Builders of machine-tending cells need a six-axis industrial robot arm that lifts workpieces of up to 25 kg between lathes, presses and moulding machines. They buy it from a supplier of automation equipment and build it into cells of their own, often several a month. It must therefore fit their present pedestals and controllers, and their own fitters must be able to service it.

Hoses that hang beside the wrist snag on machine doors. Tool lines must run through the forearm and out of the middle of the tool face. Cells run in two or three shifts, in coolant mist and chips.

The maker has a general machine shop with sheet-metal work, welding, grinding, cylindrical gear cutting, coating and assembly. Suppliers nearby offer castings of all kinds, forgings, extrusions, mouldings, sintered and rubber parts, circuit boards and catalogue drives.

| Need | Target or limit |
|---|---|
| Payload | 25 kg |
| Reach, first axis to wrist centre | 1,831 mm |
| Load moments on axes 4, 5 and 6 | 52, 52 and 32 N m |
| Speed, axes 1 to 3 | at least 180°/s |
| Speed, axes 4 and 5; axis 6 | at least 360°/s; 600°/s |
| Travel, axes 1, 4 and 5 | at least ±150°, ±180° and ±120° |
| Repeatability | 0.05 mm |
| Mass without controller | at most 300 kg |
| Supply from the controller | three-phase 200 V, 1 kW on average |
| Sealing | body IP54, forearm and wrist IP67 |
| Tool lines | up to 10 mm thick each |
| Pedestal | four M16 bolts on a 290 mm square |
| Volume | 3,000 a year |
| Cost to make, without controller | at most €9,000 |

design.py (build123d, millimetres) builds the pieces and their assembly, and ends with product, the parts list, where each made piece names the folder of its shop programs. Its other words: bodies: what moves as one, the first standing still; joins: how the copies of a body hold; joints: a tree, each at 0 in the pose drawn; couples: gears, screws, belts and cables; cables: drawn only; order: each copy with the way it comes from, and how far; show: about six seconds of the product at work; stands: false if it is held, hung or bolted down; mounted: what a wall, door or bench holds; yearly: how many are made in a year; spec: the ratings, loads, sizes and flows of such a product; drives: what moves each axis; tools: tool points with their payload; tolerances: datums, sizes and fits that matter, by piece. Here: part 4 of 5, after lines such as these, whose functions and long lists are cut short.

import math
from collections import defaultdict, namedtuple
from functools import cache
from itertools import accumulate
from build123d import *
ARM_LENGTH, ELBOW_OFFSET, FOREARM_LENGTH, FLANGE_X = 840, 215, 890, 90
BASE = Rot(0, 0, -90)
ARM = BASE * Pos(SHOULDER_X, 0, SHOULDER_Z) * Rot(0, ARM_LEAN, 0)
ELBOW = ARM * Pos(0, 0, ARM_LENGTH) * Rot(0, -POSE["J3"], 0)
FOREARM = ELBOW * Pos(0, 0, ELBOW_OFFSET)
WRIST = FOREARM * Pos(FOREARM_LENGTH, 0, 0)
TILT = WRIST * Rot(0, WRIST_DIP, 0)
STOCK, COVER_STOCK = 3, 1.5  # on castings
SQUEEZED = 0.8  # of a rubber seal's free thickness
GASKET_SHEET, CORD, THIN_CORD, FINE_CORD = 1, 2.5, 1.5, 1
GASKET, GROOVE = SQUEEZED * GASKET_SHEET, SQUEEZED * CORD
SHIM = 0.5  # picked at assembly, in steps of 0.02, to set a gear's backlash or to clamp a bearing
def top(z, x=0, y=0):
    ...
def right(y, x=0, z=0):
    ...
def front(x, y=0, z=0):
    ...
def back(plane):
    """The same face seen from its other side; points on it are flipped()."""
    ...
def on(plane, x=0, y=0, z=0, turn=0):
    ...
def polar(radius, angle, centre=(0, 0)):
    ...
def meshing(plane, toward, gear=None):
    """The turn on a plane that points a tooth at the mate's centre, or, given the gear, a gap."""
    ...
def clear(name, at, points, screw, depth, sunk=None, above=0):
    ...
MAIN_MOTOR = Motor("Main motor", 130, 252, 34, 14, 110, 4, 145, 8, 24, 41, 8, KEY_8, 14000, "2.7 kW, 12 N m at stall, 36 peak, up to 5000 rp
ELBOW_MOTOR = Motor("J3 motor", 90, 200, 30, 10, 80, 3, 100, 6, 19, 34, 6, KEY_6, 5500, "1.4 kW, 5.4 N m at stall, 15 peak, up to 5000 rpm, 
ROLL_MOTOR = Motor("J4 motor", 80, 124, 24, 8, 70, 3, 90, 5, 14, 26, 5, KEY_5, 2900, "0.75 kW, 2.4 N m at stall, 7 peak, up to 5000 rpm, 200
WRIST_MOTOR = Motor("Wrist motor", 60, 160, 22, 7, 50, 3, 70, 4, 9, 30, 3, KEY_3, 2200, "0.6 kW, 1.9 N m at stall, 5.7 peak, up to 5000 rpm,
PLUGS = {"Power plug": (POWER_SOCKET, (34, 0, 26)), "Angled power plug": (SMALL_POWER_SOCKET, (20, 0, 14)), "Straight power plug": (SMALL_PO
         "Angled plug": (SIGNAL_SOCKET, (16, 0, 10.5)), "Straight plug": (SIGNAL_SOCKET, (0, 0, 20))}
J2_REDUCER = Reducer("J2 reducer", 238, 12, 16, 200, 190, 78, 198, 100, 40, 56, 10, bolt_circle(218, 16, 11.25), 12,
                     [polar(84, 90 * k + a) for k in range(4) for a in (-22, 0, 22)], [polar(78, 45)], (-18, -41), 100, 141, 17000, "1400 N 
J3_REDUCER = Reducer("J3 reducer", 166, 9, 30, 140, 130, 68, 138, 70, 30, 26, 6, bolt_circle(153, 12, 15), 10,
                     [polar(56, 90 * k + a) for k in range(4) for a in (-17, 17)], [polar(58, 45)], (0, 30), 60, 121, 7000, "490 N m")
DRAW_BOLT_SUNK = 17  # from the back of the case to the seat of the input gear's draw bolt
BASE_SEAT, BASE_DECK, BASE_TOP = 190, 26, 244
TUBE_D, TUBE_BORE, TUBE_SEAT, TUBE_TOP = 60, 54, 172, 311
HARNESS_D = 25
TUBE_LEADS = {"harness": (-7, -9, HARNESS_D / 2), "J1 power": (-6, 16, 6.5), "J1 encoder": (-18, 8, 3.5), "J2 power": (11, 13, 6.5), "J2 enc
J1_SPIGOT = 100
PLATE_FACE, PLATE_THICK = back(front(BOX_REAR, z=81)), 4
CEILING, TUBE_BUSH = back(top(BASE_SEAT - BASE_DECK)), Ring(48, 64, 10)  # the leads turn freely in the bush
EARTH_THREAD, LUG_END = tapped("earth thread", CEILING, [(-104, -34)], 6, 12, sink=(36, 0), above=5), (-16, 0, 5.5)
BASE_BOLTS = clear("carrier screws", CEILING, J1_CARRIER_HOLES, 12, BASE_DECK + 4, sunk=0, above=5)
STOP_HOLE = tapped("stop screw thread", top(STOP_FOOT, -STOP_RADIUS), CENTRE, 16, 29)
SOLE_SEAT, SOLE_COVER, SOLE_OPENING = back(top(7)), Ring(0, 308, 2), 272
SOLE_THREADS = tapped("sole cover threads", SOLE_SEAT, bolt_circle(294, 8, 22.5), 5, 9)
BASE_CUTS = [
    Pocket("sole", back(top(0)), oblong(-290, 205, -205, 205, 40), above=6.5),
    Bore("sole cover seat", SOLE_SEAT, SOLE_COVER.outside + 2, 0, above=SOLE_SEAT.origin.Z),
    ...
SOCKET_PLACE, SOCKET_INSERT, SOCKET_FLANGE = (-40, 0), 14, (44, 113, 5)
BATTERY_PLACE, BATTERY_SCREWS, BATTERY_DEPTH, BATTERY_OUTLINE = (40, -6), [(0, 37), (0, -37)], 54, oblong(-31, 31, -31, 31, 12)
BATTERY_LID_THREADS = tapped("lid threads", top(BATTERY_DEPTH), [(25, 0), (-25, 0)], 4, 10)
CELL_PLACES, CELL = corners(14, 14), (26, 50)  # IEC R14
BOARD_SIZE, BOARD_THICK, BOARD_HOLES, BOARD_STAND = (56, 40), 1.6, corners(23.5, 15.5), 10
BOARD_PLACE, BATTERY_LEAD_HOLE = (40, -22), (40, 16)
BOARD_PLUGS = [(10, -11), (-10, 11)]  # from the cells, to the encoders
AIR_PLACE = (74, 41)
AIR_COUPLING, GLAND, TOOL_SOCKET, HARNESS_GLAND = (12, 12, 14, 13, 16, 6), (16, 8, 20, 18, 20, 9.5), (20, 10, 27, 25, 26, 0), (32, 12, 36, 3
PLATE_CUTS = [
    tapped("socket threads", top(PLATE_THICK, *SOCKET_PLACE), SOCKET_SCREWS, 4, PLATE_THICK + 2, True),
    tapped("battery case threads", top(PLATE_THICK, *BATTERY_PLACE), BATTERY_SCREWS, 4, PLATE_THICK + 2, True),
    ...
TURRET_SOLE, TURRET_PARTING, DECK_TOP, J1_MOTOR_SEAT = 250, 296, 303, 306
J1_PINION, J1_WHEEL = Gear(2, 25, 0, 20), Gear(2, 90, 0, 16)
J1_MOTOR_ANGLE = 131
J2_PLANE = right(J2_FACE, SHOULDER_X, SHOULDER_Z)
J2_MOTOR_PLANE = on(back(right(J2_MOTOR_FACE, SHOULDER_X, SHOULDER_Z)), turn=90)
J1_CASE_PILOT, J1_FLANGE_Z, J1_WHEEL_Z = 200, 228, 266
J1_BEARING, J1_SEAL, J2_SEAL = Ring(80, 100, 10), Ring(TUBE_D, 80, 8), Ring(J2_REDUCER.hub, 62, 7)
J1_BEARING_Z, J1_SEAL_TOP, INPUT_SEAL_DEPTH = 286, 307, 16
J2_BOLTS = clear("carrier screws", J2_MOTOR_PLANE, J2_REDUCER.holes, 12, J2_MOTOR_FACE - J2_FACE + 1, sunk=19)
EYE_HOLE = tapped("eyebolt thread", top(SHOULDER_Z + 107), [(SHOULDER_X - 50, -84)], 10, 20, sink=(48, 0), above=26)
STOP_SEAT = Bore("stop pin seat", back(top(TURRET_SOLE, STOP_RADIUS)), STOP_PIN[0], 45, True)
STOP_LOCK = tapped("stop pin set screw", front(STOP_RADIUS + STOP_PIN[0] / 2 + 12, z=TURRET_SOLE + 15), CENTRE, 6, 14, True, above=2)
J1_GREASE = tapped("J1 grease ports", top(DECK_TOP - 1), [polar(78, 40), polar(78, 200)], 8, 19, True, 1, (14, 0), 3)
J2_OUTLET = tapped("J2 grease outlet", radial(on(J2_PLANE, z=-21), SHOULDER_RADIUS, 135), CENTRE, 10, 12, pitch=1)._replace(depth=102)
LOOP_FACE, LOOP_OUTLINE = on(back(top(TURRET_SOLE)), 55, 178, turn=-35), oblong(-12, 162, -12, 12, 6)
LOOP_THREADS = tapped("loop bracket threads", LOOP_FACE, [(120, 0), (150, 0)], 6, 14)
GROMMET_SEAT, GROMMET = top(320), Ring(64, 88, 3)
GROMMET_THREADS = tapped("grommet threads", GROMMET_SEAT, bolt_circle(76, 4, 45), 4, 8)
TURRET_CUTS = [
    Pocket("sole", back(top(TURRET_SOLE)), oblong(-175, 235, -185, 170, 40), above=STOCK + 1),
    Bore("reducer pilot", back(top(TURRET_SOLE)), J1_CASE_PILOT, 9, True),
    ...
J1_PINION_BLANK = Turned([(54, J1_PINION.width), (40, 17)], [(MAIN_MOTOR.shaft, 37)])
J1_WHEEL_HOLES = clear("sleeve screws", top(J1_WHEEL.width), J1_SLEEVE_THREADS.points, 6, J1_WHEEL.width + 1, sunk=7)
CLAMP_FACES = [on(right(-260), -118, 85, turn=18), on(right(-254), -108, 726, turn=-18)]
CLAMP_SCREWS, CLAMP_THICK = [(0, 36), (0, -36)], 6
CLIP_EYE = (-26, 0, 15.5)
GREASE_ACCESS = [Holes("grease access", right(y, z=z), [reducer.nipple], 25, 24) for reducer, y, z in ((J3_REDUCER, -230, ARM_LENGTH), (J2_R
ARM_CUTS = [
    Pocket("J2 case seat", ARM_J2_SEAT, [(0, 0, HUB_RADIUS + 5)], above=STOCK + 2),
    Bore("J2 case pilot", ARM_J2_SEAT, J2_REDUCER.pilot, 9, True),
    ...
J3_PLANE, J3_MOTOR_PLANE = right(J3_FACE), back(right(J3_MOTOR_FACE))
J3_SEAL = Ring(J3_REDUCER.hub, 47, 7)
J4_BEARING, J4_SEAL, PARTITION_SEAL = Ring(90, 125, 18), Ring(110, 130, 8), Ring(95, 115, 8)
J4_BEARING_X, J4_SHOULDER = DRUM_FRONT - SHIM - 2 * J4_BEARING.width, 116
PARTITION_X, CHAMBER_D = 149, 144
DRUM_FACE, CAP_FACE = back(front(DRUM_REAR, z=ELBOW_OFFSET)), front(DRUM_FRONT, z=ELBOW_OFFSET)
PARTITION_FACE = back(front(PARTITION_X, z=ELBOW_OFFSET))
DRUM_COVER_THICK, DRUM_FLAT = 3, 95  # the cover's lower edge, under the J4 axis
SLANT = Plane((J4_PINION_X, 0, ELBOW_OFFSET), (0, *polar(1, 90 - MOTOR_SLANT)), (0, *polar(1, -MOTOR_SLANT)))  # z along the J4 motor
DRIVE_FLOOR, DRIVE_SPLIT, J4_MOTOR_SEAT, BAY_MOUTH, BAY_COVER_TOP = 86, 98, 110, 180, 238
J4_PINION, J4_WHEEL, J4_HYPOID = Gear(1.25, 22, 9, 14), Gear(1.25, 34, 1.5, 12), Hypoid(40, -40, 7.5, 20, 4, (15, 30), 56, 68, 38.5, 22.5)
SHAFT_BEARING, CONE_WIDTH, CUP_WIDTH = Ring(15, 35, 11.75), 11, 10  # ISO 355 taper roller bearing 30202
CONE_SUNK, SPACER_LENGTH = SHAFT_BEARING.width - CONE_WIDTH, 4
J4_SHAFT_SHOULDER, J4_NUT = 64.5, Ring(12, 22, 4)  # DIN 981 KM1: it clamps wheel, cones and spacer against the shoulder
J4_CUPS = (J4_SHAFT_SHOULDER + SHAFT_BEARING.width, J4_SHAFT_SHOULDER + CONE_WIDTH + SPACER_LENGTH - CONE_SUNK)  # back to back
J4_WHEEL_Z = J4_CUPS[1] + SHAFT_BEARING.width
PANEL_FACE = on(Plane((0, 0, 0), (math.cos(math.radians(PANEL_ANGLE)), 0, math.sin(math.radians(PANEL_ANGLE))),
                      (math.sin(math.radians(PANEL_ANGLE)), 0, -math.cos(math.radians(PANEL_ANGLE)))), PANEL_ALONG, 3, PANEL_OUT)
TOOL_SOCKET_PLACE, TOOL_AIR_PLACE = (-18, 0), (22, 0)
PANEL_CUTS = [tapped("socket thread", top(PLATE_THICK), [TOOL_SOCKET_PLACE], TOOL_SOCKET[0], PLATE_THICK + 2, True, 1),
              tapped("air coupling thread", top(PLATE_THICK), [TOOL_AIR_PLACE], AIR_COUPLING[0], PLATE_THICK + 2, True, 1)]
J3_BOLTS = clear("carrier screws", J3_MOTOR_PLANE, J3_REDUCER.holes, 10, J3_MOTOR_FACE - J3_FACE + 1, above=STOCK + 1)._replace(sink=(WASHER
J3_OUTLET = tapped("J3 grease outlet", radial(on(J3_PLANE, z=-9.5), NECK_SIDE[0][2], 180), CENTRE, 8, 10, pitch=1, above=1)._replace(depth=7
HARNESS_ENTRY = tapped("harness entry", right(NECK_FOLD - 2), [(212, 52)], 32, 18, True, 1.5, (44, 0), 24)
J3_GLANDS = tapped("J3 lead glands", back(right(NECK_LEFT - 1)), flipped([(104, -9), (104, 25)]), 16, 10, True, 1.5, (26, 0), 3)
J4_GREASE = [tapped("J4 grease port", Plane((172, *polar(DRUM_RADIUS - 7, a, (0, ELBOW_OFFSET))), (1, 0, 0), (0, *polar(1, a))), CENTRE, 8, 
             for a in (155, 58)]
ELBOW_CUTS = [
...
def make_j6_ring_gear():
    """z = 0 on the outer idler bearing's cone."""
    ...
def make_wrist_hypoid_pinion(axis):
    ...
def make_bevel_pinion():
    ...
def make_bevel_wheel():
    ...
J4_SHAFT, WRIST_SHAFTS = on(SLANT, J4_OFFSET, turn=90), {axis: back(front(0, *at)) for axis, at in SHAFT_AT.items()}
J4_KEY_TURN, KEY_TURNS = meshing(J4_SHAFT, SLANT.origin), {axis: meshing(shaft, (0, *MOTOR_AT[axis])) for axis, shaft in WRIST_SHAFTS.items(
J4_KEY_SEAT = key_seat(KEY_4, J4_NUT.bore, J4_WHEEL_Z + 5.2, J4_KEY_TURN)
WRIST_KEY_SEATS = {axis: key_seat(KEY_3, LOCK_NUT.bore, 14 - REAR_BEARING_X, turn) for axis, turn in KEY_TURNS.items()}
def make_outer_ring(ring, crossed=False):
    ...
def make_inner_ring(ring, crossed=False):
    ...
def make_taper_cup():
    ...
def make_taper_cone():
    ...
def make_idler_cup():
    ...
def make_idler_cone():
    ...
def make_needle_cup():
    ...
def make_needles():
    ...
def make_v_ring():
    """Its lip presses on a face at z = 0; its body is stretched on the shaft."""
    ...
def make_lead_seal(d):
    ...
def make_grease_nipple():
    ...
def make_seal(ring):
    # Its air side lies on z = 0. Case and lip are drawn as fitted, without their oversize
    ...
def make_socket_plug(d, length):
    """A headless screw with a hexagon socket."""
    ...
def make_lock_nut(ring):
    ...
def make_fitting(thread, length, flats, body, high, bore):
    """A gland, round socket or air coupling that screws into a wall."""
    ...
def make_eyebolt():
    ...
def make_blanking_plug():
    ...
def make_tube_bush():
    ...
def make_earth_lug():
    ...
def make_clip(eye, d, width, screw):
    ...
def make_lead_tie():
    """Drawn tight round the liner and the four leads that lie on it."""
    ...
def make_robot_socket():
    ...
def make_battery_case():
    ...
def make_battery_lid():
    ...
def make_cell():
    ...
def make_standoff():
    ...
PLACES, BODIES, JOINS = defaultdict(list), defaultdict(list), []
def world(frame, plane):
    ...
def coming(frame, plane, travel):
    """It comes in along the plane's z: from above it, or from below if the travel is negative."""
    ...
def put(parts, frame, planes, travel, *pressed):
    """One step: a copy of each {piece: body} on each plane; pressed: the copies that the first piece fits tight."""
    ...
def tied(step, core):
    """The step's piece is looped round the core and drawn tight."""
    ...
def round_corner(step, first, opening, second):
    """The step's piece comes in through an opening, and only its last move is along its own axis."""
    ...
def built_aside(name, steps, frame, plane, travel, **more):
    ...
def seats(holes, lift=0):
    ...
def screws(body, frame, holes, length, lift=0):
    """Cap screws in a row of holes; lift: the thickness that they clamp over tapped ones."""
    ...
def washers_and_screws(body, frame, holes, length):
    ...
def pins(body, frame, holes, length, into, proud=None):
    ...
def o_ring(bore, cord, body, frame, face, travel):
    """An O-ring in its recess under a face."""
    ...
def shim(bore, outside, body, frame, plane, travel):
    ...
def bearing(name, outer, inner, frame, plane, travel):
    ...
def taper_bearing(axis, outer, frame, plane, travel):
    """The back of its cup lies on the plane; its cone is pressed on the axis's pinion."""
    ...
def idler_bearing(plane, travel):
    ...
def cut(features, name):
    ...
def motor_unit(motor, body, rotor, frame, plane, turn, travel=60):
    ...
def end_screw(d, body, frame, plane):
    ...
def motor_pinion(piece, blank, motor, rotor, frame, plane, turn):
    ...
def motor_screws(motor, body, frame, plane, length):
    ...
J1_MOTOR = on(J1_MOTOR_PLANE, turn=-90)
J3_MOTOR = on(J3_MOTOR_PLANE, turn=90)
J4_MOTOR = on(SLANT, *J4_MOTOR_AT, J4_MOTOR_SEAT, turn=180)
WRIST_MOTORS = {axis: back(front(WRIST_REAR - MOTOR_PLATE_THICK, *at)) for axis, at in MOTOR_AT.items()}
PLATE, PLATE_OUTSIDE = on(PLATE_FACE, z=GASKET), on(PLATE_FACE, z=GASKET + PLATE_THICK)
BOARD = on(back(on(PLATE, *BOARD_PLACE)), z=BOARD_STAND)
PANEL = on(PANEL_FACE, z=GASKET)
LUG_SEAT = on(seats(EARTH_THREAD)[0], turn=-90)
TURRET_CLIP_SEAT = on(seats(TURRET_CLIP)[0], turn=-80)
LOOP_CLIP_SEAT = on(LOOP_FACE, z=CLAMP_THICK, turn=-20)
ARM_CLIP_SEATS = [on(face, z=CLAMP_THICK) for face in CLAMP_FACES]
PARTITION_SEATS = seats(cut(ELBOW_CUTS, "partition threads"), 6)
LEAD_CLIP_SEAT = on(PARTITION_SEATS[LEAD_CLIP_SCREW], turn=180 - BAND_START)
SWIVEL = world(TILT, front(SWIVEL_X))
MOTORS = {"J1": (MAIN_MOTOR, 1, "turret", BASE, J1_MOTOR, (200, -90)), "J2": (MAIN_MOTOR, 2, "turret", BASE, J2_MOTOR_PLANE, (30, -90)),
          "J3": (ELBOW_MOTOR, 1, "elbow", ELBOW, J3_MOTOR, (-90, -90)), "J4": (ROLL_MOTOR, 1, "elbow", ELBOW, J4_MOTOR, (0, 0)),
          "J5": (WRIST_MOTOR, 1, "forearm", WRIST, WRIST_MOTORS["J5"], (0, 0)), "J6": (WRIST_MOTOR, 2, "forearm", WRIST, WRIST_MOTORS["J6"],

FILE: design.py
def plug_seat(axis, k):
    """The power (0) or encoder (1) plug of an axis: its piece, the face it sits on, and its lead's outlet."""
    motor, _, _, _, flange, turns = MOTORS[axis]
    face = on(Plane(flange.location * motor_sockets(motor)[k].location), turn=turns[k])
    pair = {WRIST_MOTOR: ("Straight power plug", "Straight plug"), ROLL_MOTOR: ("Angled power plug", "Angled plug")}.get(motor, ("Power plug", "Angled plug"))
    return pair[k], face, PLUGS[pair[k]][1]


def plugs(axis):
    motor, number, body, frame, _, _ = MOTORS[axis]
    homes = ("encoder" if motor is WRIST_MOTOR else "housing", "encoder")
    return [put({plug_seat(axis, k)[0]: body}, frame, plug_seat(axis, k)[1], 15, f"{motor.name} {homes[k]}-{number}") for k in (1, 0)]


def base_steps():
    wheel = on(top(J1_WHEEL_Z), turn=J1_MOTOR_ANGLE)
    return [
        put({"Base": "base"}, BASE, Plane.XY, 50),
        put({"Cable tube": "base"}, BASE, top(TUBE_SEAT), 90, "Base-1"),
        pins("base", BASE, cut(BASE_CUTS, "carrier dowel"), 18, "Base-1"),
        screws("base", BASE, STOP_HOLE, 25),
        put({"Tube bush": "base"}, BASE, on(CEILING, z=STOCK), 20, "Base-1"),
        *built_aside("turret with J1 reducer", [
            put({"J1 reducer case": "turret", "J1 reducer carrier": "base", "J1 reducer input": ("J1 wheel", J1_MOTOR_ANGLE)}, BASE, Plane.XY, 50),
            put({"J1 centre wheel": "J1 wheel"}, BASE, wheel, 30),
            screws("J1 wheel", BASE * wheel.location, J1_WHEEL_HOLES, 16),
            o_ring(J1_CASE_PILOT + 6, CORD, "turret", BASE, top(TURRET_SOLE), 60),
            o_ring(J1_SPIGOT + 12, CORD, "base", BASE, back(top(BASE_SEAT)), 20),
            bearing("J1 wheel bearing", "turret", "J1 wheel", BASE, top(J1_BEARING_Z), 30),
            *built_aside("sealed turret", [put({"Turret": "turret"}, BASE, Plane.XY, 50),
                                           put({"J1 tube seal": "turret"}, BASE, back(top(J1_SEAL_TOP)), 70, "Turret-1")], BASE, Plane.XY, 70),
            screws("turret", BASE, cut(TURRET_CUTS, "case threads"), 40, TURRET_SOLE - J1_FLANGE_Z),
            put({"Stop pin": "turret"}, BASE, on(STOP_SEAT.at, z=-STOP_SEAT.depth), 50),
            put({"Set screw": "turret"}, BASE, seats(STOP_LOCK), 20),
            put({"Eyebolt": "turret"}, BASE, on(seats(EYE_HOLE)[0], turn=20), 30),
            put({"Grease plug": "turret"}, BASE, seats(J1_GREASE), 15),
            put({"Outlet plug": "turret"}, BASE, seats(J2_OUTLET, -0.5), 15),
        ], BASE, Plane.XY, 140),
        screws("base", BASE, BASE_BOLTS, 45),
        put({"Harness grommet": "turret"}, BASE, GROMMET_SEAT, 20),
        put({"Grommet ring": "turret"}, BASE, on(GROMMET_SEAT, z=SQUEEZED * GROMMET.width), 20),
        screws("turret", BASE, GROMMET_THREADS, 12, SQUEEZED * GROMMET.width + PLATE_THICK),
    ]


def reducer_steps(reducer, carrier, frame, plane, threads, length):
    """A reducer goes on the lower arm; its case is clocked to the arm, its carrier to the next link."""
    clock = meshing(world(frame, plane), world(ARM, threads.at).from_local_coords((1000, 0, 0)))
    unit = [put({f"{reducer.name} case": ("lower arm", clock), f"{reducer.name} carrier": carrier}, frame, plane, -70),
            put({"Grease nipple": "lower arm"}, frame * on(plane, turn=clock).location, seats(nipple_thread(reducer)), 15)]
    return [*built_aside(f"{reducer.name} with nipple", unit, frame, plane, -80),
            screws("lower arm", ARM, threads, length, reducer.flange),
            o_ring(reducer.spigot + 12, CORD, carrier, frame, back(plane), 70)]


def input_gear_steps(reducer, motor, rotor, frame, plane):
    """The reducer's input gear is keyed on the motor and drawn up against the shaft's shoulder."""
    return [put({f"{reducer.name} input": (rotor, -90)}, frame, plane, 50),
            put({f"Screw M{motor.tap}x{reducer.draw_bolt}": rotor}, frame, on(plane, z=reducer.length - DRAW_BOLT_SUNK), reducer.draw_bolt + 8)]


def arm_steps():
    turn = meshing(J1_MOTOR, (0, 0, 0), J1_PINION)
    return [
        put({"J2 input seal": "turret"}, BASE, back(on(J2_MOTOR_PLANE, z=J2_SEAL.width - INPUT_SEAL_DEPTH)), -30, "Turret-1"),
        pins("turret", BASE, cut(TURRET_CUTS, "carrier dowel"), 18, "Turret-1"),
        *built_aside("lower arm with reducers", [
            put({"Lower arm": "lower arm"}, ARM, Plane.XY, 50),
            *reducer_steps(J2_REDUCER, "turret", BASE, J2_PLANE, cut(ARM_CUTS, "J2 case threads"), 35),
            *reducer_steps(J3_REDUCER, "elbow", ELBOW, J3_PLANE, cut(ARM_CUTS, "J3 case threads"), 40),
        ], BASE, J2_PLANE, 80),
        screws("turret", BASE, J2_BOLTS, 60) | {"travel": 250},
        o_ring(MAIN_MOTOR.pilot, FINE_CORD, "turret", BASE, J1_MOTOR, 20),
        *built_aside("J1 motor", [*motor_unit(MAIN_MOTOR, "turret", "J1 rotor", BASE, J1_MOTOR, turn),
                                  *motor_pinion("J1 pinion", J1_PINION_BLANK, MAIN_MOTOR, "J1 rotor", BASE, J1_MOTOR, turn)], BASE, J1_MOTOR, 70),
        motor_screws(MAIN_MOTOR, "turret", BASE, J1_MOTOR, 25),
        *plugs("J1"),
        *built_aside("J2 motor", [*motor_unit(MAIN_MOTOR, "turret", "J2 rotor", BASE, J2_MOTOR_PLANE, 0), *plugs("J2"),
                                  *input_gear_steps(J2_REDUCER, MAIN_MOTOR, "J2 rotor", BASE, J2_PLANE)], BASE, J2_MOTOR_PLANE, 280),
        motor_screws(MAIN_MOTOR, "turret", BASE, J2_MOTOR_PLANE, 25),
        *built_aside("sealed elbow", [
            put({"Elbow housing": "elbow"}, ELBOW, Plane.XY, 50),
            put({"J3 input seal": "elbow"}, ELBOW, back(on(J3_MOTOR_PLANE, z=J3_SEAL.width - INPUT_SEAL_DEPTH)), -30, "Elbow housing-1"),
            pins("elbow", ELBOW, cut(ELBOW_CUTS, "carrier dowel"), 18, "Elbow housing-1"),
        ], ELBOW, J3_PLANE, -60),
        *washers_and_screws("elbow", ELBOW, J3_BOLTS, 35),
        *built_aside("J3 motor", [*motor_unit(ELBOW_MOTOR, "elbow", "J3 rotor", ELBOW, J3_MOTOR, 0), *plugs("J3"),
                                  *input_gear_steps(J3_REDUCER, ELBOW_MOTOR, "J3 rotor", ELBOW, J3_PLANE)], ELBOW, J3_MOTOR, 200),
        motor_screws(ELBOW_MOTOR, "elbow", ELBOW, J3_MOTOR, 20),
    ]

def j4_steps():
    axis, split = front(0, z=ELBOW_OFFSET), on(SLANT, z=DRIVE_SPLIT)
    turn = meshing(J4_MOTOR, J4_SHAFT.origin, J4_PINION)
    web = back(on(axis, z=J4_RING_REAR))
    return [
        shim(J4_SHOULDER, J4_BEARING.outside, "elbow", ELBOW, on(axis, z=J4_BEARING_X - SHIM), 50),
        *[bearing("J4 bearing", "elbow", "forearm", ELBOW, on(axis, z=J4_BEARING_X + k * J4_BEARING.width), 50) for k in (0, 1)],
        shim(J4_SHOULDER, J4_BEARING.outside, "elbow", ELBOW, on(CAP_FACE, z=-SHIM), 20),
        shim(J4_BEARING.bore, SPINDLE.outside[1][0], "forearm", ELBOW, on(CAP_FACE, z=-SHIM), 20),
        o_ring(J4_BEARING.outside, THIN_CORD, "elbow", ELBOW, CAP_FACE, 20),
        put({"J4 bearing cap": "elbow"}, ELBOW, CAP_FACE, 30),
        screws("elbow", ELBOW * CAP_FACE.location, J4_CAP_HOLES, 20),
        put({"J4 seal": "elbow"}, ELBOW, back(on(CAP_FACE, z=J4_CAP.inside[0][1] + J4_SEAL.width)), -20, "J4 bearing cap-1"),
        *built_aside("J4 spindle with dowels", [
            put({"J4 spindle": "forearm"}, ELBOW, on(axis, z=J4_BEARING_X), 70, "J4 bearing inner ring-1", "J4 bearing inner ring-2"),
            pins("forearm", FOREARM * front(J4_BEARING_X).location, cut(SPINDLE_CUTS, "ring gear dowels"), 10, "J4 spindle-1"),
            pins("forearm", FOREARM * front(J4_BEARING_X).location, cut(SPINDLE_CUTS, "forearm dowel"), 16, "J4 spindle-1"),
        ], ELBOW, axis, 70),
        put({"J4 ring gear": "forearm"}, ELBOW, back(on(axis, z=J4_BEARING_X)), 120),
        screws("forearm", ELBOW, clear("ring gear screws", web, SPINDLE_SCREWS, 5, 0), 25),
        *built_aside("J4 drive", [  # as it slides in, its pinion rolls the free ring gear into mesh
            put({"J4 hypoid pinion": "J4 shaft"}, ELBOW, J4_SHAFT, 30),
            taper_bearing("J4", "elbow", ELBOW, back(on(J4_SHAFT, z=J4_CUPS[0])), -50),
            put({"Bearing spacer": "J4 shaft"}, ELBOW, on(J4_SHAFT, z=J4_SHAFT_SHOULDER + CONE_WIDTH), 40),
            put({"J4 drive housing": "elbow"}, ELBOW, split, 50),
            taper_bearing("J4", "elbow", ELBOW, on(J4_SHAFT, z=J4_CUPS[1]), 40),
            put({"Key 4": "J4 shaft"}, ELBOW * J4_SHAFT.location, J4_KEY_SEAT, 12),
            put({"J4 wheel": ("J4 shaft", J4_KEY_TURN)}, ELBOW, on(J4_SHAFT, z=J4_WHEEL_Z), 30),
            put({"J4 lock nut": "J4 shaft"}, ELBOW, on(J4_SHAFT, z=J4_NUT_Z), 15),
            pins("elbow", ELBOW * split.location, cut(DRIVE_HOUSING_CUTS, "lid dowels"), 10, "J4 drive housing-1", proud=4),
            put({"J4 motor plate": "elbow"}, ELBOW, split, 30),
            screws("elbow", ELBOW * split.location, LID_BOLTS, 16),
        ], ELBOW, SLANT, 150),
        screws("elbow", ELBOW * split.location, DRIVE_BOLTS, 35),
        o_ring(ROLL_MOTOR.pilot, FINE_CORD, "elbow", ELBOW, J4_MOTOR, 80),
        *built_aside("J4 motor", [*motor_unit(ROLL_MOTOR, "elbow", "J4 rotor", ELBOW, J4_MOTOR, turn), *plugs("J4"),
                                  *motor_pinion("J4 pinion", J4_PINION_BLANK, ROLL_MOTOR, "J4 rotor", ELBOW, J4_MOTOR, turn)], ELBOW, J4_MOTOR, 110),
        motor_screws(ROLL_MOTOR, "elbow", ELBOW, J4_MOTOR, 16),
        o_ring(CHAMBER_D, THIN_CORD, "elbow", ELBOW, PARTITION_FACE, 60),
        put({"J4 partition": "elbow"}, ELBOW, on(PARTITION_FACE, z=-4), 60),
        put({"Screw M4x12": "elbow"}, ELBOW, [seat for k, seat in enumerate(PARTITION_SEATS) if k != LEAD_CLIP_SCREW], 20),
        put({"Lead clip": "elbow"}, ELBOW, LEAD_CLIP_SEAT, 60) | coming(ELBOW, Plane((0, 0, 0), z_dir=(-1, 0, 1)), 60),
        put({"Screw M4x14": "elbow"}, ELBOW, on(LEAD_CLIP_SEAT, z=2), 22),
        put({"J4 rear seal": "elbow"}, ELBOW, back(on(PARTITION_FACE, z=6)), -50, "J4 partition-1"),
        put({"Forearm": "forearm"}, FOREARM, Plane.XY, 30) | coming(FOREARM, front(0), 30),
        screws("forearm", ELBOW, clear("forearm screws", web, SPINDLE_BOLTS, 8, 0), 90),
        *[put({f"Lead seal {d}": "forearm"}, FOREARM, [front(J4_RING_REAR, *at) for at in LEAD_HOLES[k::2]], -70, "J4 ring gear-1") for k, d in enumerate((7, 5))],
    ]


def wrist_shaft_steps(axis):
    """The pinion is screwed into mesh along its own thread."""
    body, shaft, gear = f"{axis} shaft", WRIST_SHAFTS[axis], HYPOID[axis]
    nut = on(shaft, z=WRIST_WHEEL_BLANK[axis].inside[0][1] - REAR_BEARING_X - CONE_SUNK, turn=KEY_TURNS[axis])
    return [
        put({"Needle bearing cup": "forearm", "Needle bearing needles": body}, WRIST, on(shaft, z=-NEEDLE_X), 140, "Wrist housing-1"),
        *built_aside(f"{axis} pinion shaft", [
            put({f"{axis} hypoid pinion": body}, WRIST, shaft, 30),
            taper_bearing(axis, "forearm", WRIST, on(shaft, z=-FRONT_BEARING_X), 70),
            put({"Bearing spacer": body}, WRIST, on(shaft, z=SHAFT_BEARING.width - FRONT_BEARING_X), 60),
            taper_bearing(axis, "forearm", WRIST, back(on(shaft, z=-REAR_BEARING_X)), -60),
            put({"Key 3": body}, WRIST * shaft.location, WRIST_KEY_SEATS[axis], 12),
        ], WRIST, shaft, 190, lead=math.copysign(gear.lead, gear.offset), at=list(world(WRIST, shaft).origin)),
        put({"Bearing nut": "forearm"}, WRIST, back(on(shaft, z=-SPUR_FLOOR)), -45),
        put({f"{axis} wheel": body}, WRIST, back(nut), -45),
        put({"Lock nut": body}, WRIST, nut, 20),
    ]


def wrist_motor_steps(axis):
    flange, rotor = WRIST_MOTORS[axis], f"{axis} rotor"
    turn = meshing(flange, (0, *SHAFT_AT[axis]), WRIST_PINION[axis])
    return [o_ring(WRIST_MOTOR.pilot, FINE_CORD, "forearm", WRIST, flange, 20),
            *built_aside(f"{axis} motor", [*motor_unit(WRIST_MOTOR, "forearm", rotor, WRIST, flange, turn),
                                           *motor_pinion(f"{axis} pinion", WRIST_PINION_BLANK[axis], WRIST_MOTOR, rotor, WRIST, flange, turn)], WRIST, flange, 210),
            motor_screws(WRIST_MOTOR, "forearm", WRIST, flange, 16)]


def wrist_steps():
    hub, floor, plate = right(HUB_FACE + 3), right(HUB_END), front(WRIST_REAR - MOTOR_PLATE_THICK)
    return [
        *built_aside("wrist", [
            put({"Wrist housing": "forearm"}, WRIST, Plane.XY, 30),
            shim(J5_SHOULDER, J5_BEARING.outside, "forearm", WRIST, right(J5_BEARING_Y + SHIM), 70),
            bearing("J5 bearing", "forearm", "wrist", WRIST, right(J5_BEARING_Y), 70),
            shim(J5_SHOULDER, J5_BEARING.outside, "forearm", WRIST, right(J5_FLOOR), 60),
            put({"J5 clamp ring": "forearm"}, WRIST, CLAMP_FLOOR, 60),
            screws("forearm", WRIST * CLAMP_FLOOR.location, CLAMP_RING_HOLES, 10),
            put({"J5 seal": "forearm"}, WRIST, right(WRIST_SEAL_FACE), -20, "Wrist housing-1"),
            *built_aside("J5 hub with dowels", [
                put({"J5 hub": "wrist"}, TILT, hub, -30, "J5 bearing inner ring-1"),
                pins("wrist", TILT * hub.location, J5_RING_DOWELS, 10, "J5 hub-1"),
                pins("wrist", TILT * hub.location, cut(J5_HUB_CUTS, "housing dowel"), 10, "J5 hub-1", proud=4.5),
            ], TILT, hub, -30),
            shim(J5_BEARING.bore, HUB_SHOULDER, "wrist", TILT, right(J5_FLOOR), 60),
            put({"J5 ring gear": "wrist"}, TILT, floor, 60),
            screws("wrist", TILT * hub.location, J5_RING_BOLTS, 25),
            *built_aside("shimmed bevel pinion", [
                put({"J6 bevel pinion": "J6 idler"}, TILT, right(0), -50),
                shim(IDLER_BEARING.bore, 26, "J6 idler", TILT, right(IDLER_Y + SHIM), 50),
                idler_bearing(back(right(IDLER_CUPS[0])), -50),
            ], TILT, right(0), -50),
            put({"Idler spacer": "J6 idler"}, TILT, right(IDLER_CUPS[0]), 70),
            idler_bearing(right(IDLER_CUPS[1]), 70),
            shim(IDLER_BEARING.bore, 26, "J6 idler", TILT, right(IDLER_END), 60),
            put({"J6 ring gear": "J6 idler"}, TILT, right(IDLER_END), 60, "J6 bevel pinion-1"),
            *end_screw(6, "J6 idler", TILT, right(IDLER_END - J6_RING_HUB)),
            *wrist_shaft_steps("J5"), *wrist_shaft_steps("J6"),
            pins("forearm", WRIST, cut(WRIST_CUTS, "wrist dowels"), 24, "Wrist housing-1"),
            put({"Wrist motor plate": "forearm"}, WRIST, plate, -30),
            screws("forearm", WRIST * plate.location, MOTOR_PLATE_BOLTS, 12),
            *wrist_motor_steps("J5"), *wrist_motor_steps("J6"),
        ], WRIST, front(0), 180),
        screws("forearm", FOREARM, FOREARM_BOLTS, 30),
        screws("forearm", WRIST, WRIST_BOLTS, 35),
        o_ring(HUB_SPIGOT, FINE_CORD, "wrist", TILT, right(HUB_FACE), -20),
        *built_aside("J6 head", [
            put({"Tilting housing": "wrist"}, TILT, Plane.XY, 30),
            put({"Conduit socket": "wrist"}, TILT, front(SWIVEL_X - SOCKET_HALF), 50, "Tilting housing-1"),
            put({"J6 rear seal": "wrist"}, TILT, front(BARREL_REAR + 1.5), 40, "Tilting housing-1"),
            *built_aside("flange in its nose", [
                put({"J6 nose": "wrist"}, TILT, front(J6_BEARING_X), 30),
                shim(WRIST_SHOULDER, WRIST_BEARING.outside, "wrist", TILT, front(J6_BEARING_X + WRIST_BEARING.width), -20),
                o_ring(NOSE_SPIGOT, FINE_CORD, "wrist", TILT, front(BARREL_FACE), -20),
                bearing("Wrist bearing", "wrist", "flange", TILT, front(J6_BEARING_X), -20),
                put({"J6 seal": "wrist"}, TILT, back(front(J6_BEARING_X + 28 + J6_SEAL.width)), -15, "J6 nose-1"),
                shim(WRIST_BEARING.bore, J6_SEAL.bore - 1, "flange", TILT, front(J6_BEARING_X + WRIST_BEARING.width), 40),
                put({"Tool flange": "flange"}, TILT, front(J6_BEARING_X), 50, "Wrist bearing inner ring-1"),
                put({"J6 retainer": "wrist"}, TILT, front(J6_BEARING_X - 2), -20),
                put({"J6 bevel wheel": "flange"}, TILT, front(0), -20),
                screws("flange", TILT * front(J6_BEARING_X).location, FLANGE_BOLTS, 40),
            ], TILT, front(0), 40),
            screws("wrist", TILT * front(J6_BEARING_X).location, NOSE_HOLES, 16),
        ], TILT, right(0), -40),
        *washers_and_screws("wrist", TILT, TILT_BOLTS, 25),
    ]


def closing_steps():
    case = on(PLATE_OUTSIDE, *BATTERY_PLACE, GASKET)
    bay, cover, wrist_cover = on(SLANT, z=BAY_MOUTH), on(COVER_FACE, z=GASKET), on(WRIST_COVER_FACE, z=GASKET)
    return [
        put({"Liner": "forearm"}, FOREARM, front(LINER_REAR), -560),
        put({"Button screw M5x16": "forearm"}, FOREARM, seats(LINER_SCREW), 25),
        put({"Liner clamp": "forearm"}, FOREARM, front(TUBE_END), 20),
        screws("forearm", FOREARM, cut(FOREARM_CUTS, "liner clamp threads"), 12, PLATE_THICK),
        *[round_corner(step, 10, world(FOREARM, COVER_FACE), 110) for step in plugs("J5") + plugs("J6")],
        put({"Blanking plug": "lower arm"}, ARM, [seats(hole, -11)[0] for hole in GREASE_ACCESS], 25, "Lower arm-1"),
        put({"Harness bracket": "lower arm"}, ARM, CLAMP_FACES, 20),
        *[screws("lower arm", ARM, clear("clamp screws", face, CLAMP_SCREWS, 6, 0), 16, CLAMP_THICK) for face in CLAMP_FACES],
        put({"Harness clip": "lower arm"}, ARM, ARM_CLIP_SEATS, 20),
        put({"Screw M6x8": "lower arm"}, ARM, [on(seat, z=2) for seat in ARM_CLIP_SEATS], 20),
        put({"Harness clip": "turret"}, BASE, TURRET_CLIP_SEAT, 20),
        put({"Screw M6x10": "turret"}, BASE, on(TURRET_CLIP_SEAT, z=2), 20),
        put({"Loop bracket": "turret"}, BASE, LOOP_FACE, 20),
        screws("turret", BASE, LOOP_THREADS, 16, CLAMP_THICK),
        put({"Harness clip": "turret"}, BASE, LOOP_CLIP_SEAT, 20),
        put({"Screw M6x8": "turret"}, BASE, on(LOOP_CLIP_SEAT, z=2), 20),
        put({"Harness gland": "elbow"}, ELBOW, seats(HARNESS_ENTRY), 30),
        put({"Cable gland": "elbow"}, ELBOW, seats(J3_GLANDS), 20),
        put({"Tool panel gasket": "elbow"}, ELBOW, PANEL_FACE, 20),
        put({"Tool panel": "elbow"}, ELBOW, PANEL, 20),
        screws("elbow", ELBOW, cut(ELBOW_CUTS, "panel threads"), 12, GASKET + PLATE_THICK),
        put({"Tool socket": "elbow"}, ELBOW * PANEL.location, seats(PANEL_CUTS[0]), 20),
        put({"Air coupling": "elbow"}, ELBOW * PANEL.location, seats(PANEL_CUTS[1]), 20),
        put({"Earth lug": "base"}, BASE, LUG_SEAT, 20),
        screws("base", BASE, EARTH_THREAD, 10, 1),
        put({"Connector plate gasket": "base"}, BASE, PLATE_FACE, 20),
        *built_aside("connector plate", [
            put({"Connector plate": "base"}, BASE, PLATE, 20),
            put({"Socket gasket": "base"}, BASE, on(PLATE_OUTSIDE, *SOCKET_PLACE), 20),
            put({"Robot socket": "base"}, BASE, on(PLATE_OUTSIDE, *SOCKET_PLACE, GASKET), 30),
            screws("base", BASE * PLATE.location, cut(PLATE_CUTS, "socket threads"), 10, GASKET + 4),
            put({"Air coupling": "base"}, BASE, on(PLATE_OUTSIDE, *AIR_PLACE), 20),
            put({"Standoff": "base"}, BASE, [on(BOARD, *at, -BOARD_STAND) for at in BOARD_HOLES], 15),
            put({"Battery board": "base"}, BASE, BOARD, 15),
            put({"Screw M3x6": "base"}, BASE, [on(BOARD, *at, BOARD_THICK) for at in BOARD_HOLES], 15),
            put({"Case gasket": "base"}, BASE, on(case, z=-GASKET), 20),
            put({"Battery case": "base"}, BASE, case, 20),
            screws("base", BASE * PLATE.location, cut(PLATE_CUTS, "battery case threads"), 10, GASKET + 4),
        ], BASE, PLATE, 50),
        screws("base", BASE, cut(BASE_CUTS, "plate threads"), 12, GASKET + PLATE_THICK),
        put({"Sole gasket": "base"}, BASE, SOLE_SEAT, 20),
        put({"Sole cover": "base"}, BASE, on(SOLE_SEAT, z=GASKET), 20),
        put({"Button screw M5x10": "base"}, BASE, seats(SOLE_THREADS, GASKET + SOLE_COVER.width), 25),
        put({"Cell": "base"}, BASE, [on(case, *at, BATTERY_DEPTH - CELL[1]) for at in CELL_PLACES], 60),
        put({"Battery lid": "base"}, BASE, on(case, z=BATTERY_DEPTH), 15),
        screws("base", BASE * case.location, BATTERY_LID_THREADS, 12, 4),
        tied(put({"Lead tie": "forearm"}, FOREARM, LEAD_TIE_SEAT, -50), "Liner-1"),
        put({"Drum gasket": "elbow"}, ELBOW, DRUM_FACE, 25),
        put({"Drum cover": "elbow"}, ELBOW, on(DRUM_FACE, z=GASKET), 25),
        screws("elbow", ELBOW, cut(ELBOW_CUTS, "drum cover threads"), 12, GASKET + DRUM_COVER_THICK),
        put({"V-ring": "forearm"}, ELBOW, on(DRUM_FACE, z=GASKET + DRUM_COVER_THICK), 20, "Liner-1"),
        put({"J4 cover gasket": "elbow"}, ELBOW, bay, 70),
        put({"J4 motor cover": "elbow"}, ELBOW, on(bay, z=GASKET), 70),
        screws("elbow", ELBOW * on(bay, z=GASKET).location, BAY_COVER_BOLTS, 12),
        put({"Forearm gasket": "forearm"}, FOREARM, COVER_FACE, 70),
        put({"Forearm cover": "forearm"}, FOREARM, cover, 70),
        screws("forearm", FOREARM * cover.location, COVER_BOLTS, 12),
        put({"Wrist gasket": "forearm"}, WRIST, WRIST_COVER_FACE, 30),
        put({"Wrist cover": "forearm"}, WRIST, wrist_cover, 30),
        screws("forearm", WRIST * wrist_cover.location, WRIST_COVER_BOLTS, 10),
        *[put({"Grease plug": body}, frame, seats(port), 15)
          for body, frame, port in (*[("elbow", ELBOW, port) for port in (J3_OUTLET, *J4_GREASE)], ("forearm", WRIST, J5_GREASE), ("wrist", TILT, J6_GREASE))],
        put({"Conduit ball": "conduit end"}, TILT, front(SWIVEL_X - BALL_HALF), 110) | {"turn": {"at": list(SWIVEL.origin), "axis": list(SWIVEL.x_dir), "angle": 90}},
    ]


ORDER = [*base_steps(), *arm_steps(), *j4_steps(), *wrist_steps(), *closing_steps()]


# ================================================================ cables
# The lines in the harness's sleeve: diameter, and place in its section
LINES = {"J3 power": (9, -3.7, -5.9), "J3 encoder": (5, -8.9, -1.2), "J4 power": (7, 7.9, 1.5), "J4 encoder": (5, 2.3, -1.9), "J5 power": (7, -2.3, 1.9),
         "J5 encoder": (5, -6.4, 6.3), "J6 power": (7, 3.7, 7.1), "J6 encoder": (5, -2.1, 8.8), "tool": (5, 2.8, -8.6), "air": (6, 6.9, -4.9)}
# All lines lie loose in this loop in the base; with the cable tube they have 0.9 m to take the twist of J1
BASE_LOOP = [(-125, -59, 55, 1, -0.5, -0.3), (5, -107, 37, 1, 0.1, -0.1), (120, 4, 37, -0.2, 1, -0.2), (67, 64, 33, -1, 0.3, 0.2), (-8, 38, 79, -0.5, -0.7, 1)]
# From the turret's post the harness runs down and forward under the lower arm to the loop bracket, 610 long between the clips
UNDER_ARM = [(-245, -52, 365, -0.8, -0.4, -1), (-237, -104, 234, 1, -0.5, -1), (-98, -144, 203, 1, -0.2, 0.1)]
# From there it loops outward and up to the lower arm, 860 long, so that it bends gently and keeps off the base over all of J2's range
J2_LOOP = [(177, -290, 183, 0.7, -1, -0.4), (196, -435, 140, -0.6, -1, -0.1), (69, -474, 211, -1, 0.9, 1), (1, -353, 310, -0.1, 1, 0.5)]
# The harness bows forward and outward from the upper clip to the elbow's gland, 765 long, so that it still bends gently at the top of J3's range
J3_LOOP = [(10, -292, -100, -0.3, -0.5, 1.3), (239, -359, 121, 0.9, 0.7, 0.2), (284, -280, 118, 0.1, 0.8, -0.2)]
# The leads of the band: a point in the elbow's neck, the angle in the clip's eye, and x in the drum
BAND = {"J5 power": ((170, 15, 67), 285, 120.5), "J5 encoder": ((171, -9, 83), 75, 126.5), "J6 power": ((178, -1, 72), 160, 113.5), "J6 encoder": ((180, -7, 90), 10, 131.5)}
CONDUIT_BOW = [(-306, -3, -6, 1, 0, 0), (-248, 2, 4, 1, 0.15, 0.32), (-100, 11, 36, 1, -0.1, 0)]
TUBE_MOUTH = CEILING.origin.Z - 7


def via(body, frame, point, heading):
    return [body, list((frame * Pos(*point)).position), list(((frame * Pos(*heading)).position - frame.position).normalized())]


def run(body, frame, *points):
    """Points (x, y, z, heading x, y, z) on one body."""
    return [via(body, frame, p[:3], p[3:]) for p in points]


def into_plug(axis, k):
    _, face, outlet = plug_seat(axis, k)
    return via(MOTORS[axis][2], MOTORS[axis][3] * face.location, outlet, (-1, 0, 0) if outlet[0] else (0, 0, -1))


def lead(d, *through, finish="black rubber"):
    return {"d": d, "finish": finish, "through": list(through)}


def from_socket(y, z):
    return via("base", BASE, (PLATE_OUTSIDE.origin.X - GASKET + SOCKET_INSERT, SOCKET_PLACE[0] + y, PLATE.origin.Z + z), (1, 0, 0))


def round_the_base(x, y):
    """Along the loop, to a place in the cable tube's mouth."""
    sections = [Plane(p[:3], (-p[4], p[3], 0), p[3:]) for p in BASE_LOOP] + [top(TUBE_MOUTH)]
    return [via("base", BASE * section.location, (x, y, 0), (0, 0, 1)) for section in sections]


def up_the_tube(name):
    x, y, _ = TUBE_LEADS[name]
    return [from_socket(0.7 * x, 1.5 * y), *round_the_base(x, y), via("turret", BASE * GROMMET_SEAT.location, (x, y, GROMMET.width), (0, 0, 1))]

def into_sleeve(name):
    d, x, y = LINES[name]
    x, y = x + TUBE_LEADS["harness"][0], y + TUBE_LEADS["harness"][1]
    if name == "air":
        return lead(d, via("base", BASE * PLATE_OUTSIDE.location, (*AIR_PLACE, -AIR_COUPLING[1]), (0, 0, -1)), *round_the_base(x, y), finish="blue plastic")
    return lead(d, from_socket(0.7 * x, 1.5 * y), *round_the_base(x, y))


def out_of_sleeve(name, *through, **finish):
    d, x, z = LINES[name]
    return lead(d, via("elbow", ELBOW * seats(HARNESS_ENTRY)[0].location, (x, z, -HARNESS_GLAND[1]), (0, 0, -1)), *through, **finish)


def through_clip(body, frame, seat, way=1):
    return via(body, frame * seat.location, CLIP_EYE, (0, way, 0))


def round_j4(body, x, radius, angle, way, forward=0, inward=0):
    return via(body, FOREARM, (x, *polar(radius, angle)), (forward, *polar(way, angle + 90, polar(-inward, angle))))


def clock_spring(d, x, hole):
    """In a spiral from the clip in to the liner, on round the liner, and forward under the tie toward its hole."""
    def radius(a):
        return core + eased([(0, 0), (4 * step, BAND_LIFT)], a) + (BAND_RADIUS - core - BAND_LIFT) * a / BAND_WRAP

    core, bend, end, step = (LINER_D + d) / 2, LEAD_BEND * d, BAND_START + BAND_WRAP, 30
    spiral = [round_j4("elbow", x, radius(a), end - a, radius(a), inward=math.degrees(radius(a + 1) - radius(a))) for a in reversed(range(step, BAND_WRAP - 2 * step, step))]
    rest = (hole - math.degrees(bend / core) - end) % 360
    count = round(rest / step)
    on_liner = [round_j4("forearm", x, core, end + rest * n / max(count, 1), 1) for n in range(count + 1)]
    forward = [round_j4("forearm", x + bend * (1 - u), core, hole - math.degrees(bend * (1 - v) / core), u, v) for u, v in (polar(1, a) for a in (30, 60, 90))]
    return spiral + on_liner + forward


def wrist_lead(axis, k):
    """From the elbow's gland, through the clip, the clock spring and the spindle, to a wrist motor."""
    name, hole, side = axis + (" power", " encoder")[k], LEAD_ANGLES[2 * (axis == "J6") + k], 1 if axis == "J5" else -1
    d, (neck, clock, x) = LINES[name][0], BAND[name]
    ahead, inward = polar((LEAD_BUNDLE - d) / 2, clock)
    eye = ELBOW * LEAD_CLIP_SEAT.location * Pos(*LEAD_CLIP_EYE) * Pos(inward, 0, -ahead)
    over = [round_j4("forearm", 380, 40, side * 90, side, 1.6)] * k
    return out_of_sleeve(name, *run("elbow", ELBOW, (*neck, -1, 0, 0.6)), *run("elbow", eye, (-0.5, -29, -2, 0.15, 1, 0.25), (0, 0, 0, 0, 1, 0)), *clock_spring(d, x, hole),
                         *[round_j4("forearm", at, SPINDLE_CIRCLE / 2, hole, 0, 1) for at in (J4_RING_REAR, SPINDLE_END + 26)], *over, into_plug(axis, k))


def board_lead(k):
    return via("base", BASE * BOARD.location, (*BOARD_PLUGS[k], BOARD_THICK), (0, 0, -1))


# Supply rails, all from the cabinet through the robot socket in the base:
#   motor power  three-phase 200 V from the six-axis amplifier; peaks 40 A (J1, J2: 4 x 2.5 mm2), 20 A (J3: 4 x 1.5), 13 A (J4) and 11 A (J5, J6: 4 x 0.75)
#   brakes       24 V 4 A from the amplifier's brake output, two cores in each power lead; springs close them when it drops
#   encoders     5 V 1.5 A and a serial pair each, to the amplifier's encoder inputs, in the thinner lead of each motor
#   backup       6 V 1 mA from four cells, through the battery board to the socket, where it is looped to the six encoder leads
#   tool         24 V 1 A, signals and the broken-tool input to the tool socket, with one air tube
#   earth        from the socket to a screw of its own in the base, and by the fourth core of each power lead to the motor and the link that carries it
# J1 and J2 have leads of their own; all the rest lies in the outer harness. Stop button, fence and contactor are in the cabinet and cut motor power and brakes.
CABLES = [
    lead(HARNESS_D, *up_the_tube("harness")[-2:], *run("turret", BASE, (-33, -12, 388, -1, 0, 1)),
         through_clip("turret", BASE, TURRET_CLIP_SEAT, -1), *run("turret", BASE, *UNDER_ARM),
         through_clip("turret", BASE, LOOP_CLIP_SEAT), *run("turret", BASE, *J2_LOOP),
         through_clip("lower arm", ARM, ARM_CLIP_SEATS[0]), *run("lower arm", ARM, (-186, -286, 400, 0, 0, 1)), through_clip("lower arm", ARM, ARM_CLIP_SEATS[1]),
         *run("elbow", ELBOW, *J3_LOOP),
         via("elbow", ELBOW * seats(HARNESS_ENTRY)[0].location, (0, 0, HARNESS_GLAND[4]), (0, 0, -1))),
    lead(13, *up_the_tube("J1 power"), *run("turret", BASE, (-22, -5, 433, -0.3, -0.3, 1), (-54, -23, 547, 0.2, 0.6, 1), (1, 59, 584, 0.2, 1, -0.1)), into_plug("J1", 0)),
    lead(7, *up_the_tube("J1 encoder"), *run("turret", BASE, (-23, 15, 430, 0, 0, 1), (-10, 47, 514, 0.2, 1, 0.7)), into_plug("J1", 1)),
    lead(13, *up_the_tube("J2 power"), *run("turret", BASE, (15, 25, 353, 0.5, 1.1, 1.2), (26, 52, 365, 0.3, 0.9, 0), (40, 82, 350, 0.7, 0.9, -1.2)), into_plug("J2", 0)),
    lead(7, *up_the_tube("J2 encoder"), *run("turret", BASE, (40, 16, 355, 1, 0.9, 0.2), (125, 147, 344, -0.2, 1, 0.3)), into_plug("J2", 1)),
    *[into_sleeve(name) for name in LINES],
    out_of_sleeve("J3 power", *run("elbow", ELBOW, (176, -2, 29, -1, 0, -0.5), (104, 30, -9, 0, 1, 0), (104, 58, -9, 0, 1, 0), (90, 94, -28, -0.5, 0.5, -1)), into_plug("J3", 0)),
    out_of_sleeve("J3 encoder", *run("elbow", ELBOW, (150, 1, 40, -1, 0, -0.3), (104, 30, 25, 0, 1, 0), (104, 62, 25, 0, 1, 0), (70, 116, -37, -1, 0.1, -1)), into_plug("J3", 1)),
    out_of_sleeve("J4 power", *run("elbow", ELBOW, (200, 30, 91, -0.2, 1, 0), (194, 67, 95, 0, 1, 0.2)), into_plug("J4", 0)),
    out_of_sleeve("J4 encoder", *run("elbow", ELBOW, (178, 30, 92, 0, 1, 0), (176, 66, 96, 0, 1, 0.2)), into_plug("J4", 1)),
    wrist_lead("J5", 0), wrist_lead("J5", 1), wrist_lead("J6", 0), wrist_lead("J6", 1),
    out_of_sleeve("tool", via("elbow", ELBOW * PANEL.location, (*TOOL_SOCKET_PLACE, PLATE_THICK - TOOL_SOCKET[1]), (0, 0, 1))),
    out_of_sleeve("air", via("elbow", ELBOW * PANEL.location, (*TOOL_AIR_PLACE, PLATE_THICK - AIR_COUPLING[1]), (0, 0, 1)), finish="blue plastic"),
    lead(4, from_socket(-8, 34), *run("base", BASE, (-135, -24, 126, 1, 0.6, 0.35)), via("base", BASE * LUG_SEAT.location, LUG_END, (1, 0, -0.4)), finish="green plastic"),
    lead(3, via("base", BASE * PLATE_OUTSIDE.location, (*BATTERY_LEAD_HOLE, GASKET), (0, 0, -1)), via("base", BASE * PLATE.location, (*BATTERY_LEAD_HOLE, -22), (0, 0, -1)), board_lead(0), finish="red plastic"),
    lead(3, from_socket(8, 35), board_lead(1), finish="red plastic"),
    lead(CONDUIT_D, via("forearm", FOREARM, (TUBE_END - CONDUIT_TAIL, 0, 0), (1, 0, 0)), *run("forearm", WRIST, *CONDUIT_BOW),
         via("conduit end", TILT, (SWIVEL_X - BALL_HALF, 0, 0), (1, 0, 0))) | {"bought": f"closed ball-link robot energy chain, PA, {CONDUIT_D} across, with bend stops at R58"},
]


def copies(piece, shape):
    return [place * shape for place in PLACES[piece]]


if __name__ == "__main__":
    assembly = Compound(children=[
        *copies("Base", make_base()),  # Base
        *copies("Cable tube", make_cable_tube()),  # Cable tube
        *copies("Stop pin", make_stop_pin()),  # Stop pin
        *copies("Set screw", make_socket_plug(6, 12)),  # Set screw
        *copies("Tube bush", make_tube_bush()),  # Tube bush
        *copies("J1 reducer case", make_j1_reducer_case()),  # J1 reducer case
        *copies("J1 reducer carrier", make_j1_reducer_carrier()),  # J1 reducer carrier
        *copies("J1 reducer input", make_j1_reducer_input()),  # J1 reducer input
        *copies("J1 centre wheel", make_j1_centre_wheel()),  # J1 centre wheel
        *copies("J1 wheel bearing outer ring", make_outer_ring(J1_BEARING)),  # J1 wheel bearing outer ring
        *copies("J1 wheel bearing inner ring", make_inner_ring(J1_BEARING)),  # J1 wheel bearing inner ring
        *copies("Turret", make_turret()),  # Turret
        *copies("J1 tube seal", make_seal(J1_SEAL)),  # J1 tube seal
        *copies("Eyebolt", make_eyebolt()),  # Eyebolt
        *copies("Grease plug", make_socket_plug(8, 8)),  # Grease plug
        *copies("Outlet plug", make_socket_plug(10, 8)),  # Outlet plug
        *copies("Grease nipple", make_grease_nipple()),  # Grease nipple
        *copies("J2 input seal", make_seal(J2_SEAL)),  # J2 input seal
        *copies("Lower arm", make_lower_arm()),  # Lower arm
        *copies("J2 reducer case", make_reducer_case(J2_REDUCER)),  # J2 reducer case
        *copies("J2 reducer carrier", make_reducer_carrier(J2_REDUCER)),  # J2 reducer carrier
        *copies("J2 reducer input", make_reducer_input(J2_REDUCER, MAIN_MOTOR)),  # J2 reducer input
        *copies("J3 reducer case", make_reducer_case(J3_REDUCER)),  # J3 reducer case
        *copies("J3 reducer carrier", make_reducer_carrier(J3_REDUCER)),  # J3 reducer carrier
        *copies("J3 reducer input", make_reducer_input(J3_REDUCER, ELBOW_MOTOR)),  # J3 reducer input
        *copies("Main motor housing", make_motor_housing(MAIN_MOTOR)),  # Main motor housing
        *copies("Main motor stator", make_motor_stator(MAIN_MOTOR)),  # Main motor stator
        *copies("Main motor brake", make_motor_brake(MAIN_MOTOR)),  # Main motor brake
        *copies("Main motor encoder", make_motor_encoder(MAIN_MOTOR)),  # Main motor encoder
        *copies("Main motor rotor", make_motor_rotor(MAIN_MOTOR)),  # Main motor rotor
        *copies("J1 pinion", make_j1_pinion()),  # J1 pinion
        *copies("Angled plug", make_angled_plug(*PLUGS["Angled plug"])),  # Angled plug
        *copies("Power plug", make_angled_plug(*PLUGS["Power plug"])),  # Power plug
        *copies("Angled power plug", make_angled_plug(*PLUGS["Angled power plug"])),  # Angled power plug
        *copies("Elbow housing", make_elbow_housing()),  # Elbow housing
        *copies("J3 input seal", make_seal(J3_SEAL)),  # J3 input seal
        *copies("J3 motor housing", make_motor_housing(ELBOW_MOTOR)),  # J3 motor housing
        *copies("J3 motor stator", make_motor_stator(ELBOW_MOTOR)),  # J3 motor stator
        *copies("J3 motor brake", make_motor_brake(ELBOW_MOTOR)),  # J3 motor brake
        *copies("J3 motor encoder", make_motor_encoder(ELBOW_MOTOR)),  # J3 motor encoder
        *copies("J3 motor rotor", make_motor_rotor(ELBOW_MOTOR)),  # J3 motor rotor
        *copies("J4 bearing outer ring", make_outer_ring(J4_BEARING)),  # J4 bearing outer ring
        *copies("J4 bearing inner ring", make_inner_ring(J4_BEARING)),  # J4 bearing inner ring
        *copies("J4 bearing cap", make_j4_bearing_cap()),  # J4 bearing cap
        *copies("J4 seal", make_seal(J4_SEAL)),  # J4 seal
        *copies("J4 spindle", make_j4_spindle()),  # J4 spindle
        *copies("J4 ring gear", make_j4_ring_gear()),  # J4 ring gear
        *copies("J4 motor plate", make_j4_motor_plate()),  # J4 motor plate
        *copies("J4 lock nut", make_lock_nut(J4_NUT)),  # J4 lock nut
        *copies("J4 motor housing", make_motor_housing(ROLL_MOTOR)),  # J4 motor housing
        *copies("J4 motor stator", make_motor_stator(ROLL_MOTOR)),  # J4 motor stator
        *copies("J4 motor brake", make_motor_brake(ROLL_MOTOR)),  # J4 motor brake
        *copies("J4 motor encoder", make_motor_encoder(ROLL_MOTOR)),  # J4 motor encoder
        *copies("J4 motor rotor", make_motor_rotor(ROLL_MOTOR)),  # J4 motor rotor
        *copies("J4 pinion", make_j4_pinion()),  # J4 pinion
        *copies("J4 hypoid pinion", make_j4_hypoid_pinion()),  # J4 hypoid pinion
        *copies("Pinion bearing outer ring", make_taper_cup()),  # Pinion bearing outer ring
        *copies("Pinion bearing inner ring", make_taper_cone()),  # Pinion bearing inner ring
        *copies("J4 wheel", make_j4_wheel()),  # J4 wheel
        *copies("J4 drive housing", make_j4_drive_housing()),  # J4 drive housing
        *copies("J4 partition", make_j4_partition()),  # J4 partition
        *copies("J4 rear seal", make_seal(PARTITION_SEAL)),  # J4 rear seal
        *copies("Forearm", make_forearm()),  # Forearm
        *copies("Wrist housing", make_wrist_housing()),  # Wrist housing
        *copies("Wrist bearing outer ring", make_outer_ring(WRIST_BEARING, crossed=True)),  # Wrist bearing outer ring
        *copies("Wrist bearing inner ring", make_inner_ring(WRIST_BEARING, crossed=True)),  # Wrist bearing inner ring
        *copies("J5 bearing outer ring", make_outer_ring(J5_BEARING, crossed=True)),  # J5 bearing outer ring
        *copies("J5 bearing inner ring", make_inner_ring(J5_BEARING, crossed=True)),  # J5 bearing inner ring
        *copies("J5 clamp ring", make_j5_clamp_ring()),  # J5 clamp ring
        *copies("J5 seal", make_seal(J5_SEAL)),  # J5 seal
        *copies("J5 hub", make_j5_hub()),  # J5 hub
        *copies("Idler bearing outer ring", make_idler_cup()),  # Idler bearing outer ring
        *copies("Idler bearing inner ring", make_idler_cone()),  # Idler bearing inner ring
        *copies("Idler spacer", make_idler_spacer()),  # Idler spacer
        *copies("J5 ring gear", make_j5_ring_gear()),  # J5 ring gear
        *copies("J6 bevel pinion", make_bevel_pinion()),  # J6 bevel pinion
        *copies("J6 ring gear", make_j6_ring_gear()),  # J6 ring gear
        *copies("Needle bearing cup", make_needle_cup()),  # Needle bearing cup
        *copies("Needle bearing needles", make_needles()),  # Needle bearing needles
        *copies("J5 hypoid pinion", make_wrist_hypoid_pinion("J5")),  # J5 hypoid pinion
        *copies("Bearing spacer", make_bearing_spacer()),  # Bearing spacer
        *copies("Bearing nut", make_bearing_nut()),  # Bearing nut
        *copies("J5 wheel", make_j5_wheel()),  # J5 wheel
        *copies("J6 wheel", make_j6_wheel()),  # J6 wheel
        *copies("Lock nut", make_lock_nut(LOCK_NUT)),  # Lock nut
        *copies("J6 hypoid pinion", make_wrist_hypoid_pinion("J6")),  # J6 hypoid pinion
        *copies("Wrist motor plate", make_wrist_motor_plate()),  # Wrist motor plate
        *copies("Wrist motor housing", make_motor_housing(WRIST_MOTOR)),  # Wrist motor housing
        *copies("Wrist motor stator", make_motor_stator(WRIST_MOTOR)),  # Wrist motor stator
        *copies("Wrist motor brake", make_motor_brake(WRIST_MOTOR)),  # Wrist motor brake
        *copies("Wrist motor encoder", make_motor_encoder(WRIST_MOTOR)),  # Wrist motor encoder
        *copies("Wrist motor rotor", make_motor_rotor(WRIST_MOTOR)),  # Wrist motor rotor
        *copies("J5 pinion", make_j5_pinion()),  # J5 pinion
        *copies("J6 pinion", make_j6_pinion()),  # J6 pinion
        *copies("Tilting housing", make_tilting_housing()),  # Tilting housing
        *copies("J6 rear seal", make_seal(J6_REAR_SEAL)),  # J6 rear seal
        *copies("J6 nose", make_j6_nose()),  # J6 nose
        *copies("J6 seal", make_seal(J6_SEAL)),  # J6 seal
        *copies("Tool flange", make_tool_flange()),  # Tool flange
        *copies("J6 retainer", make_j6_retainer()),  # J6 retainer
        *copies("J6 bevel wheel", make_bevel_wheel()),  # J6 bevel wheel
        *copies("Liner", make_liner()),  # Liner
        *copies("Liner clamp", make_liner_clamp()),  # Liner clamp
        *copies("Conduit socket", make_conduit_socket()),  # Conduit socket
        *copies("Conduit ball", make_conduit_ball()),  # Conduit ball
        *copies("Lead clip", make_clip(LEAD_CLIP_EYE, LEAD_BUNDLE, 9, 4)),  # Lead clip
        *copies("Lead tie", make_lead_tie()),  # Lead tie
        *copies("Lead seal 7", make_lead_seal(7)),  # Lead seal 7
        *copies("Lead seal 5", make_lead_seal(5)),  # Lead seal 5
        *copies("V-ring", make_v_ring()),  # V-ring
        *copies("Straight plug", make_straight_plug(*PLUGS["Straight plug"])),  # Straight plug
        *copies("Straight power plug", make_straight_plug(*PLUGS["Straight power plug"])),  # Straight power plug
        *copies("Blanking plug", make_blanking_plug()),  # Blanking plug
        *copies("Harness bracket", make_harness_bracket()),  # Harness bracket
        *copies("Loop bracket", make_loop_bracket()),  # Loop bracket
        *copies("Harness clip", make_clip(CLIP_EYE, HARNESS_D, 15, 6)),  # Harness clip
        *copies("Harness gland", make_fitting(*HARNESS_GLAND)),  # Harness gland
        *copies("Cable gland", make_fitting(*GLAND)),  # Cable gland
        *copies("Tool panel gasket", make_tool_panel_gasket()),  # Tool panel gasket
        *copies("Tool panel", make_tool_panel()),  # Tool panel
        *copies("Tool socket", make_fitting(*TOOL_SOCKET)),  # Tool socket
        *copies("Air coupling", make_fitting(*AIR_COUPLING)),  # Air coupling
        *copies("Harness grommet", make_harness_grommet()),  # Harness grommet
        *copies("Grommet ring", make_grommet_ring()),  # Grommet ring
        *copies("Earth lug", make_earth_lug()),  # Earth lug
        *copies("Connector plate gasket", make_connector_plate_gasket()),  # Connector plate gasket
        *copies("Connector plate", make_connector_plate()),  # Connector plate
        *copies("Socket gasket", make_socket_gasket()),  # Socket gasket
        *copies("Robot socket", make_robot_socket()),  # Robot socket
        *copies("Standoff", make_standoff()),  # Standoff
        *copies("Battery board", make_battery_board()),  # Battery board
        *copies("Case gasket", make_case_gasket()),  # Case gasket
        *copies("Battery case", make_battery_case()),  # Battery case
        *copies("Sole gasket", make_sole_gasket()),  # Sole gasket
        *copies("Sole cover", make_sole_cover()),  # Sole cover
        *copies("Cell", make_cell()),  # Cell
        *copies("Battery lid", make_battery_lid()),  # Battery lid
        *copies("Drum gasket", make_drum_gasket()),  # Drum gasket
        *copies("Drum cover", make_drum_cover()),  # Drum cover
        *copies("J4 cover gasket", make_j4_cover_gasket()),  # J4 cover gasket
        *copies("J4 motor cover", make_j4_motor_cover()),  # J4 motor cover
        *copies("Forearm gasket", make_forearm_gasket()),  # Forearm gasket
        *copies("Forearm cover", make_forearm_cover()),  # Forearm cover
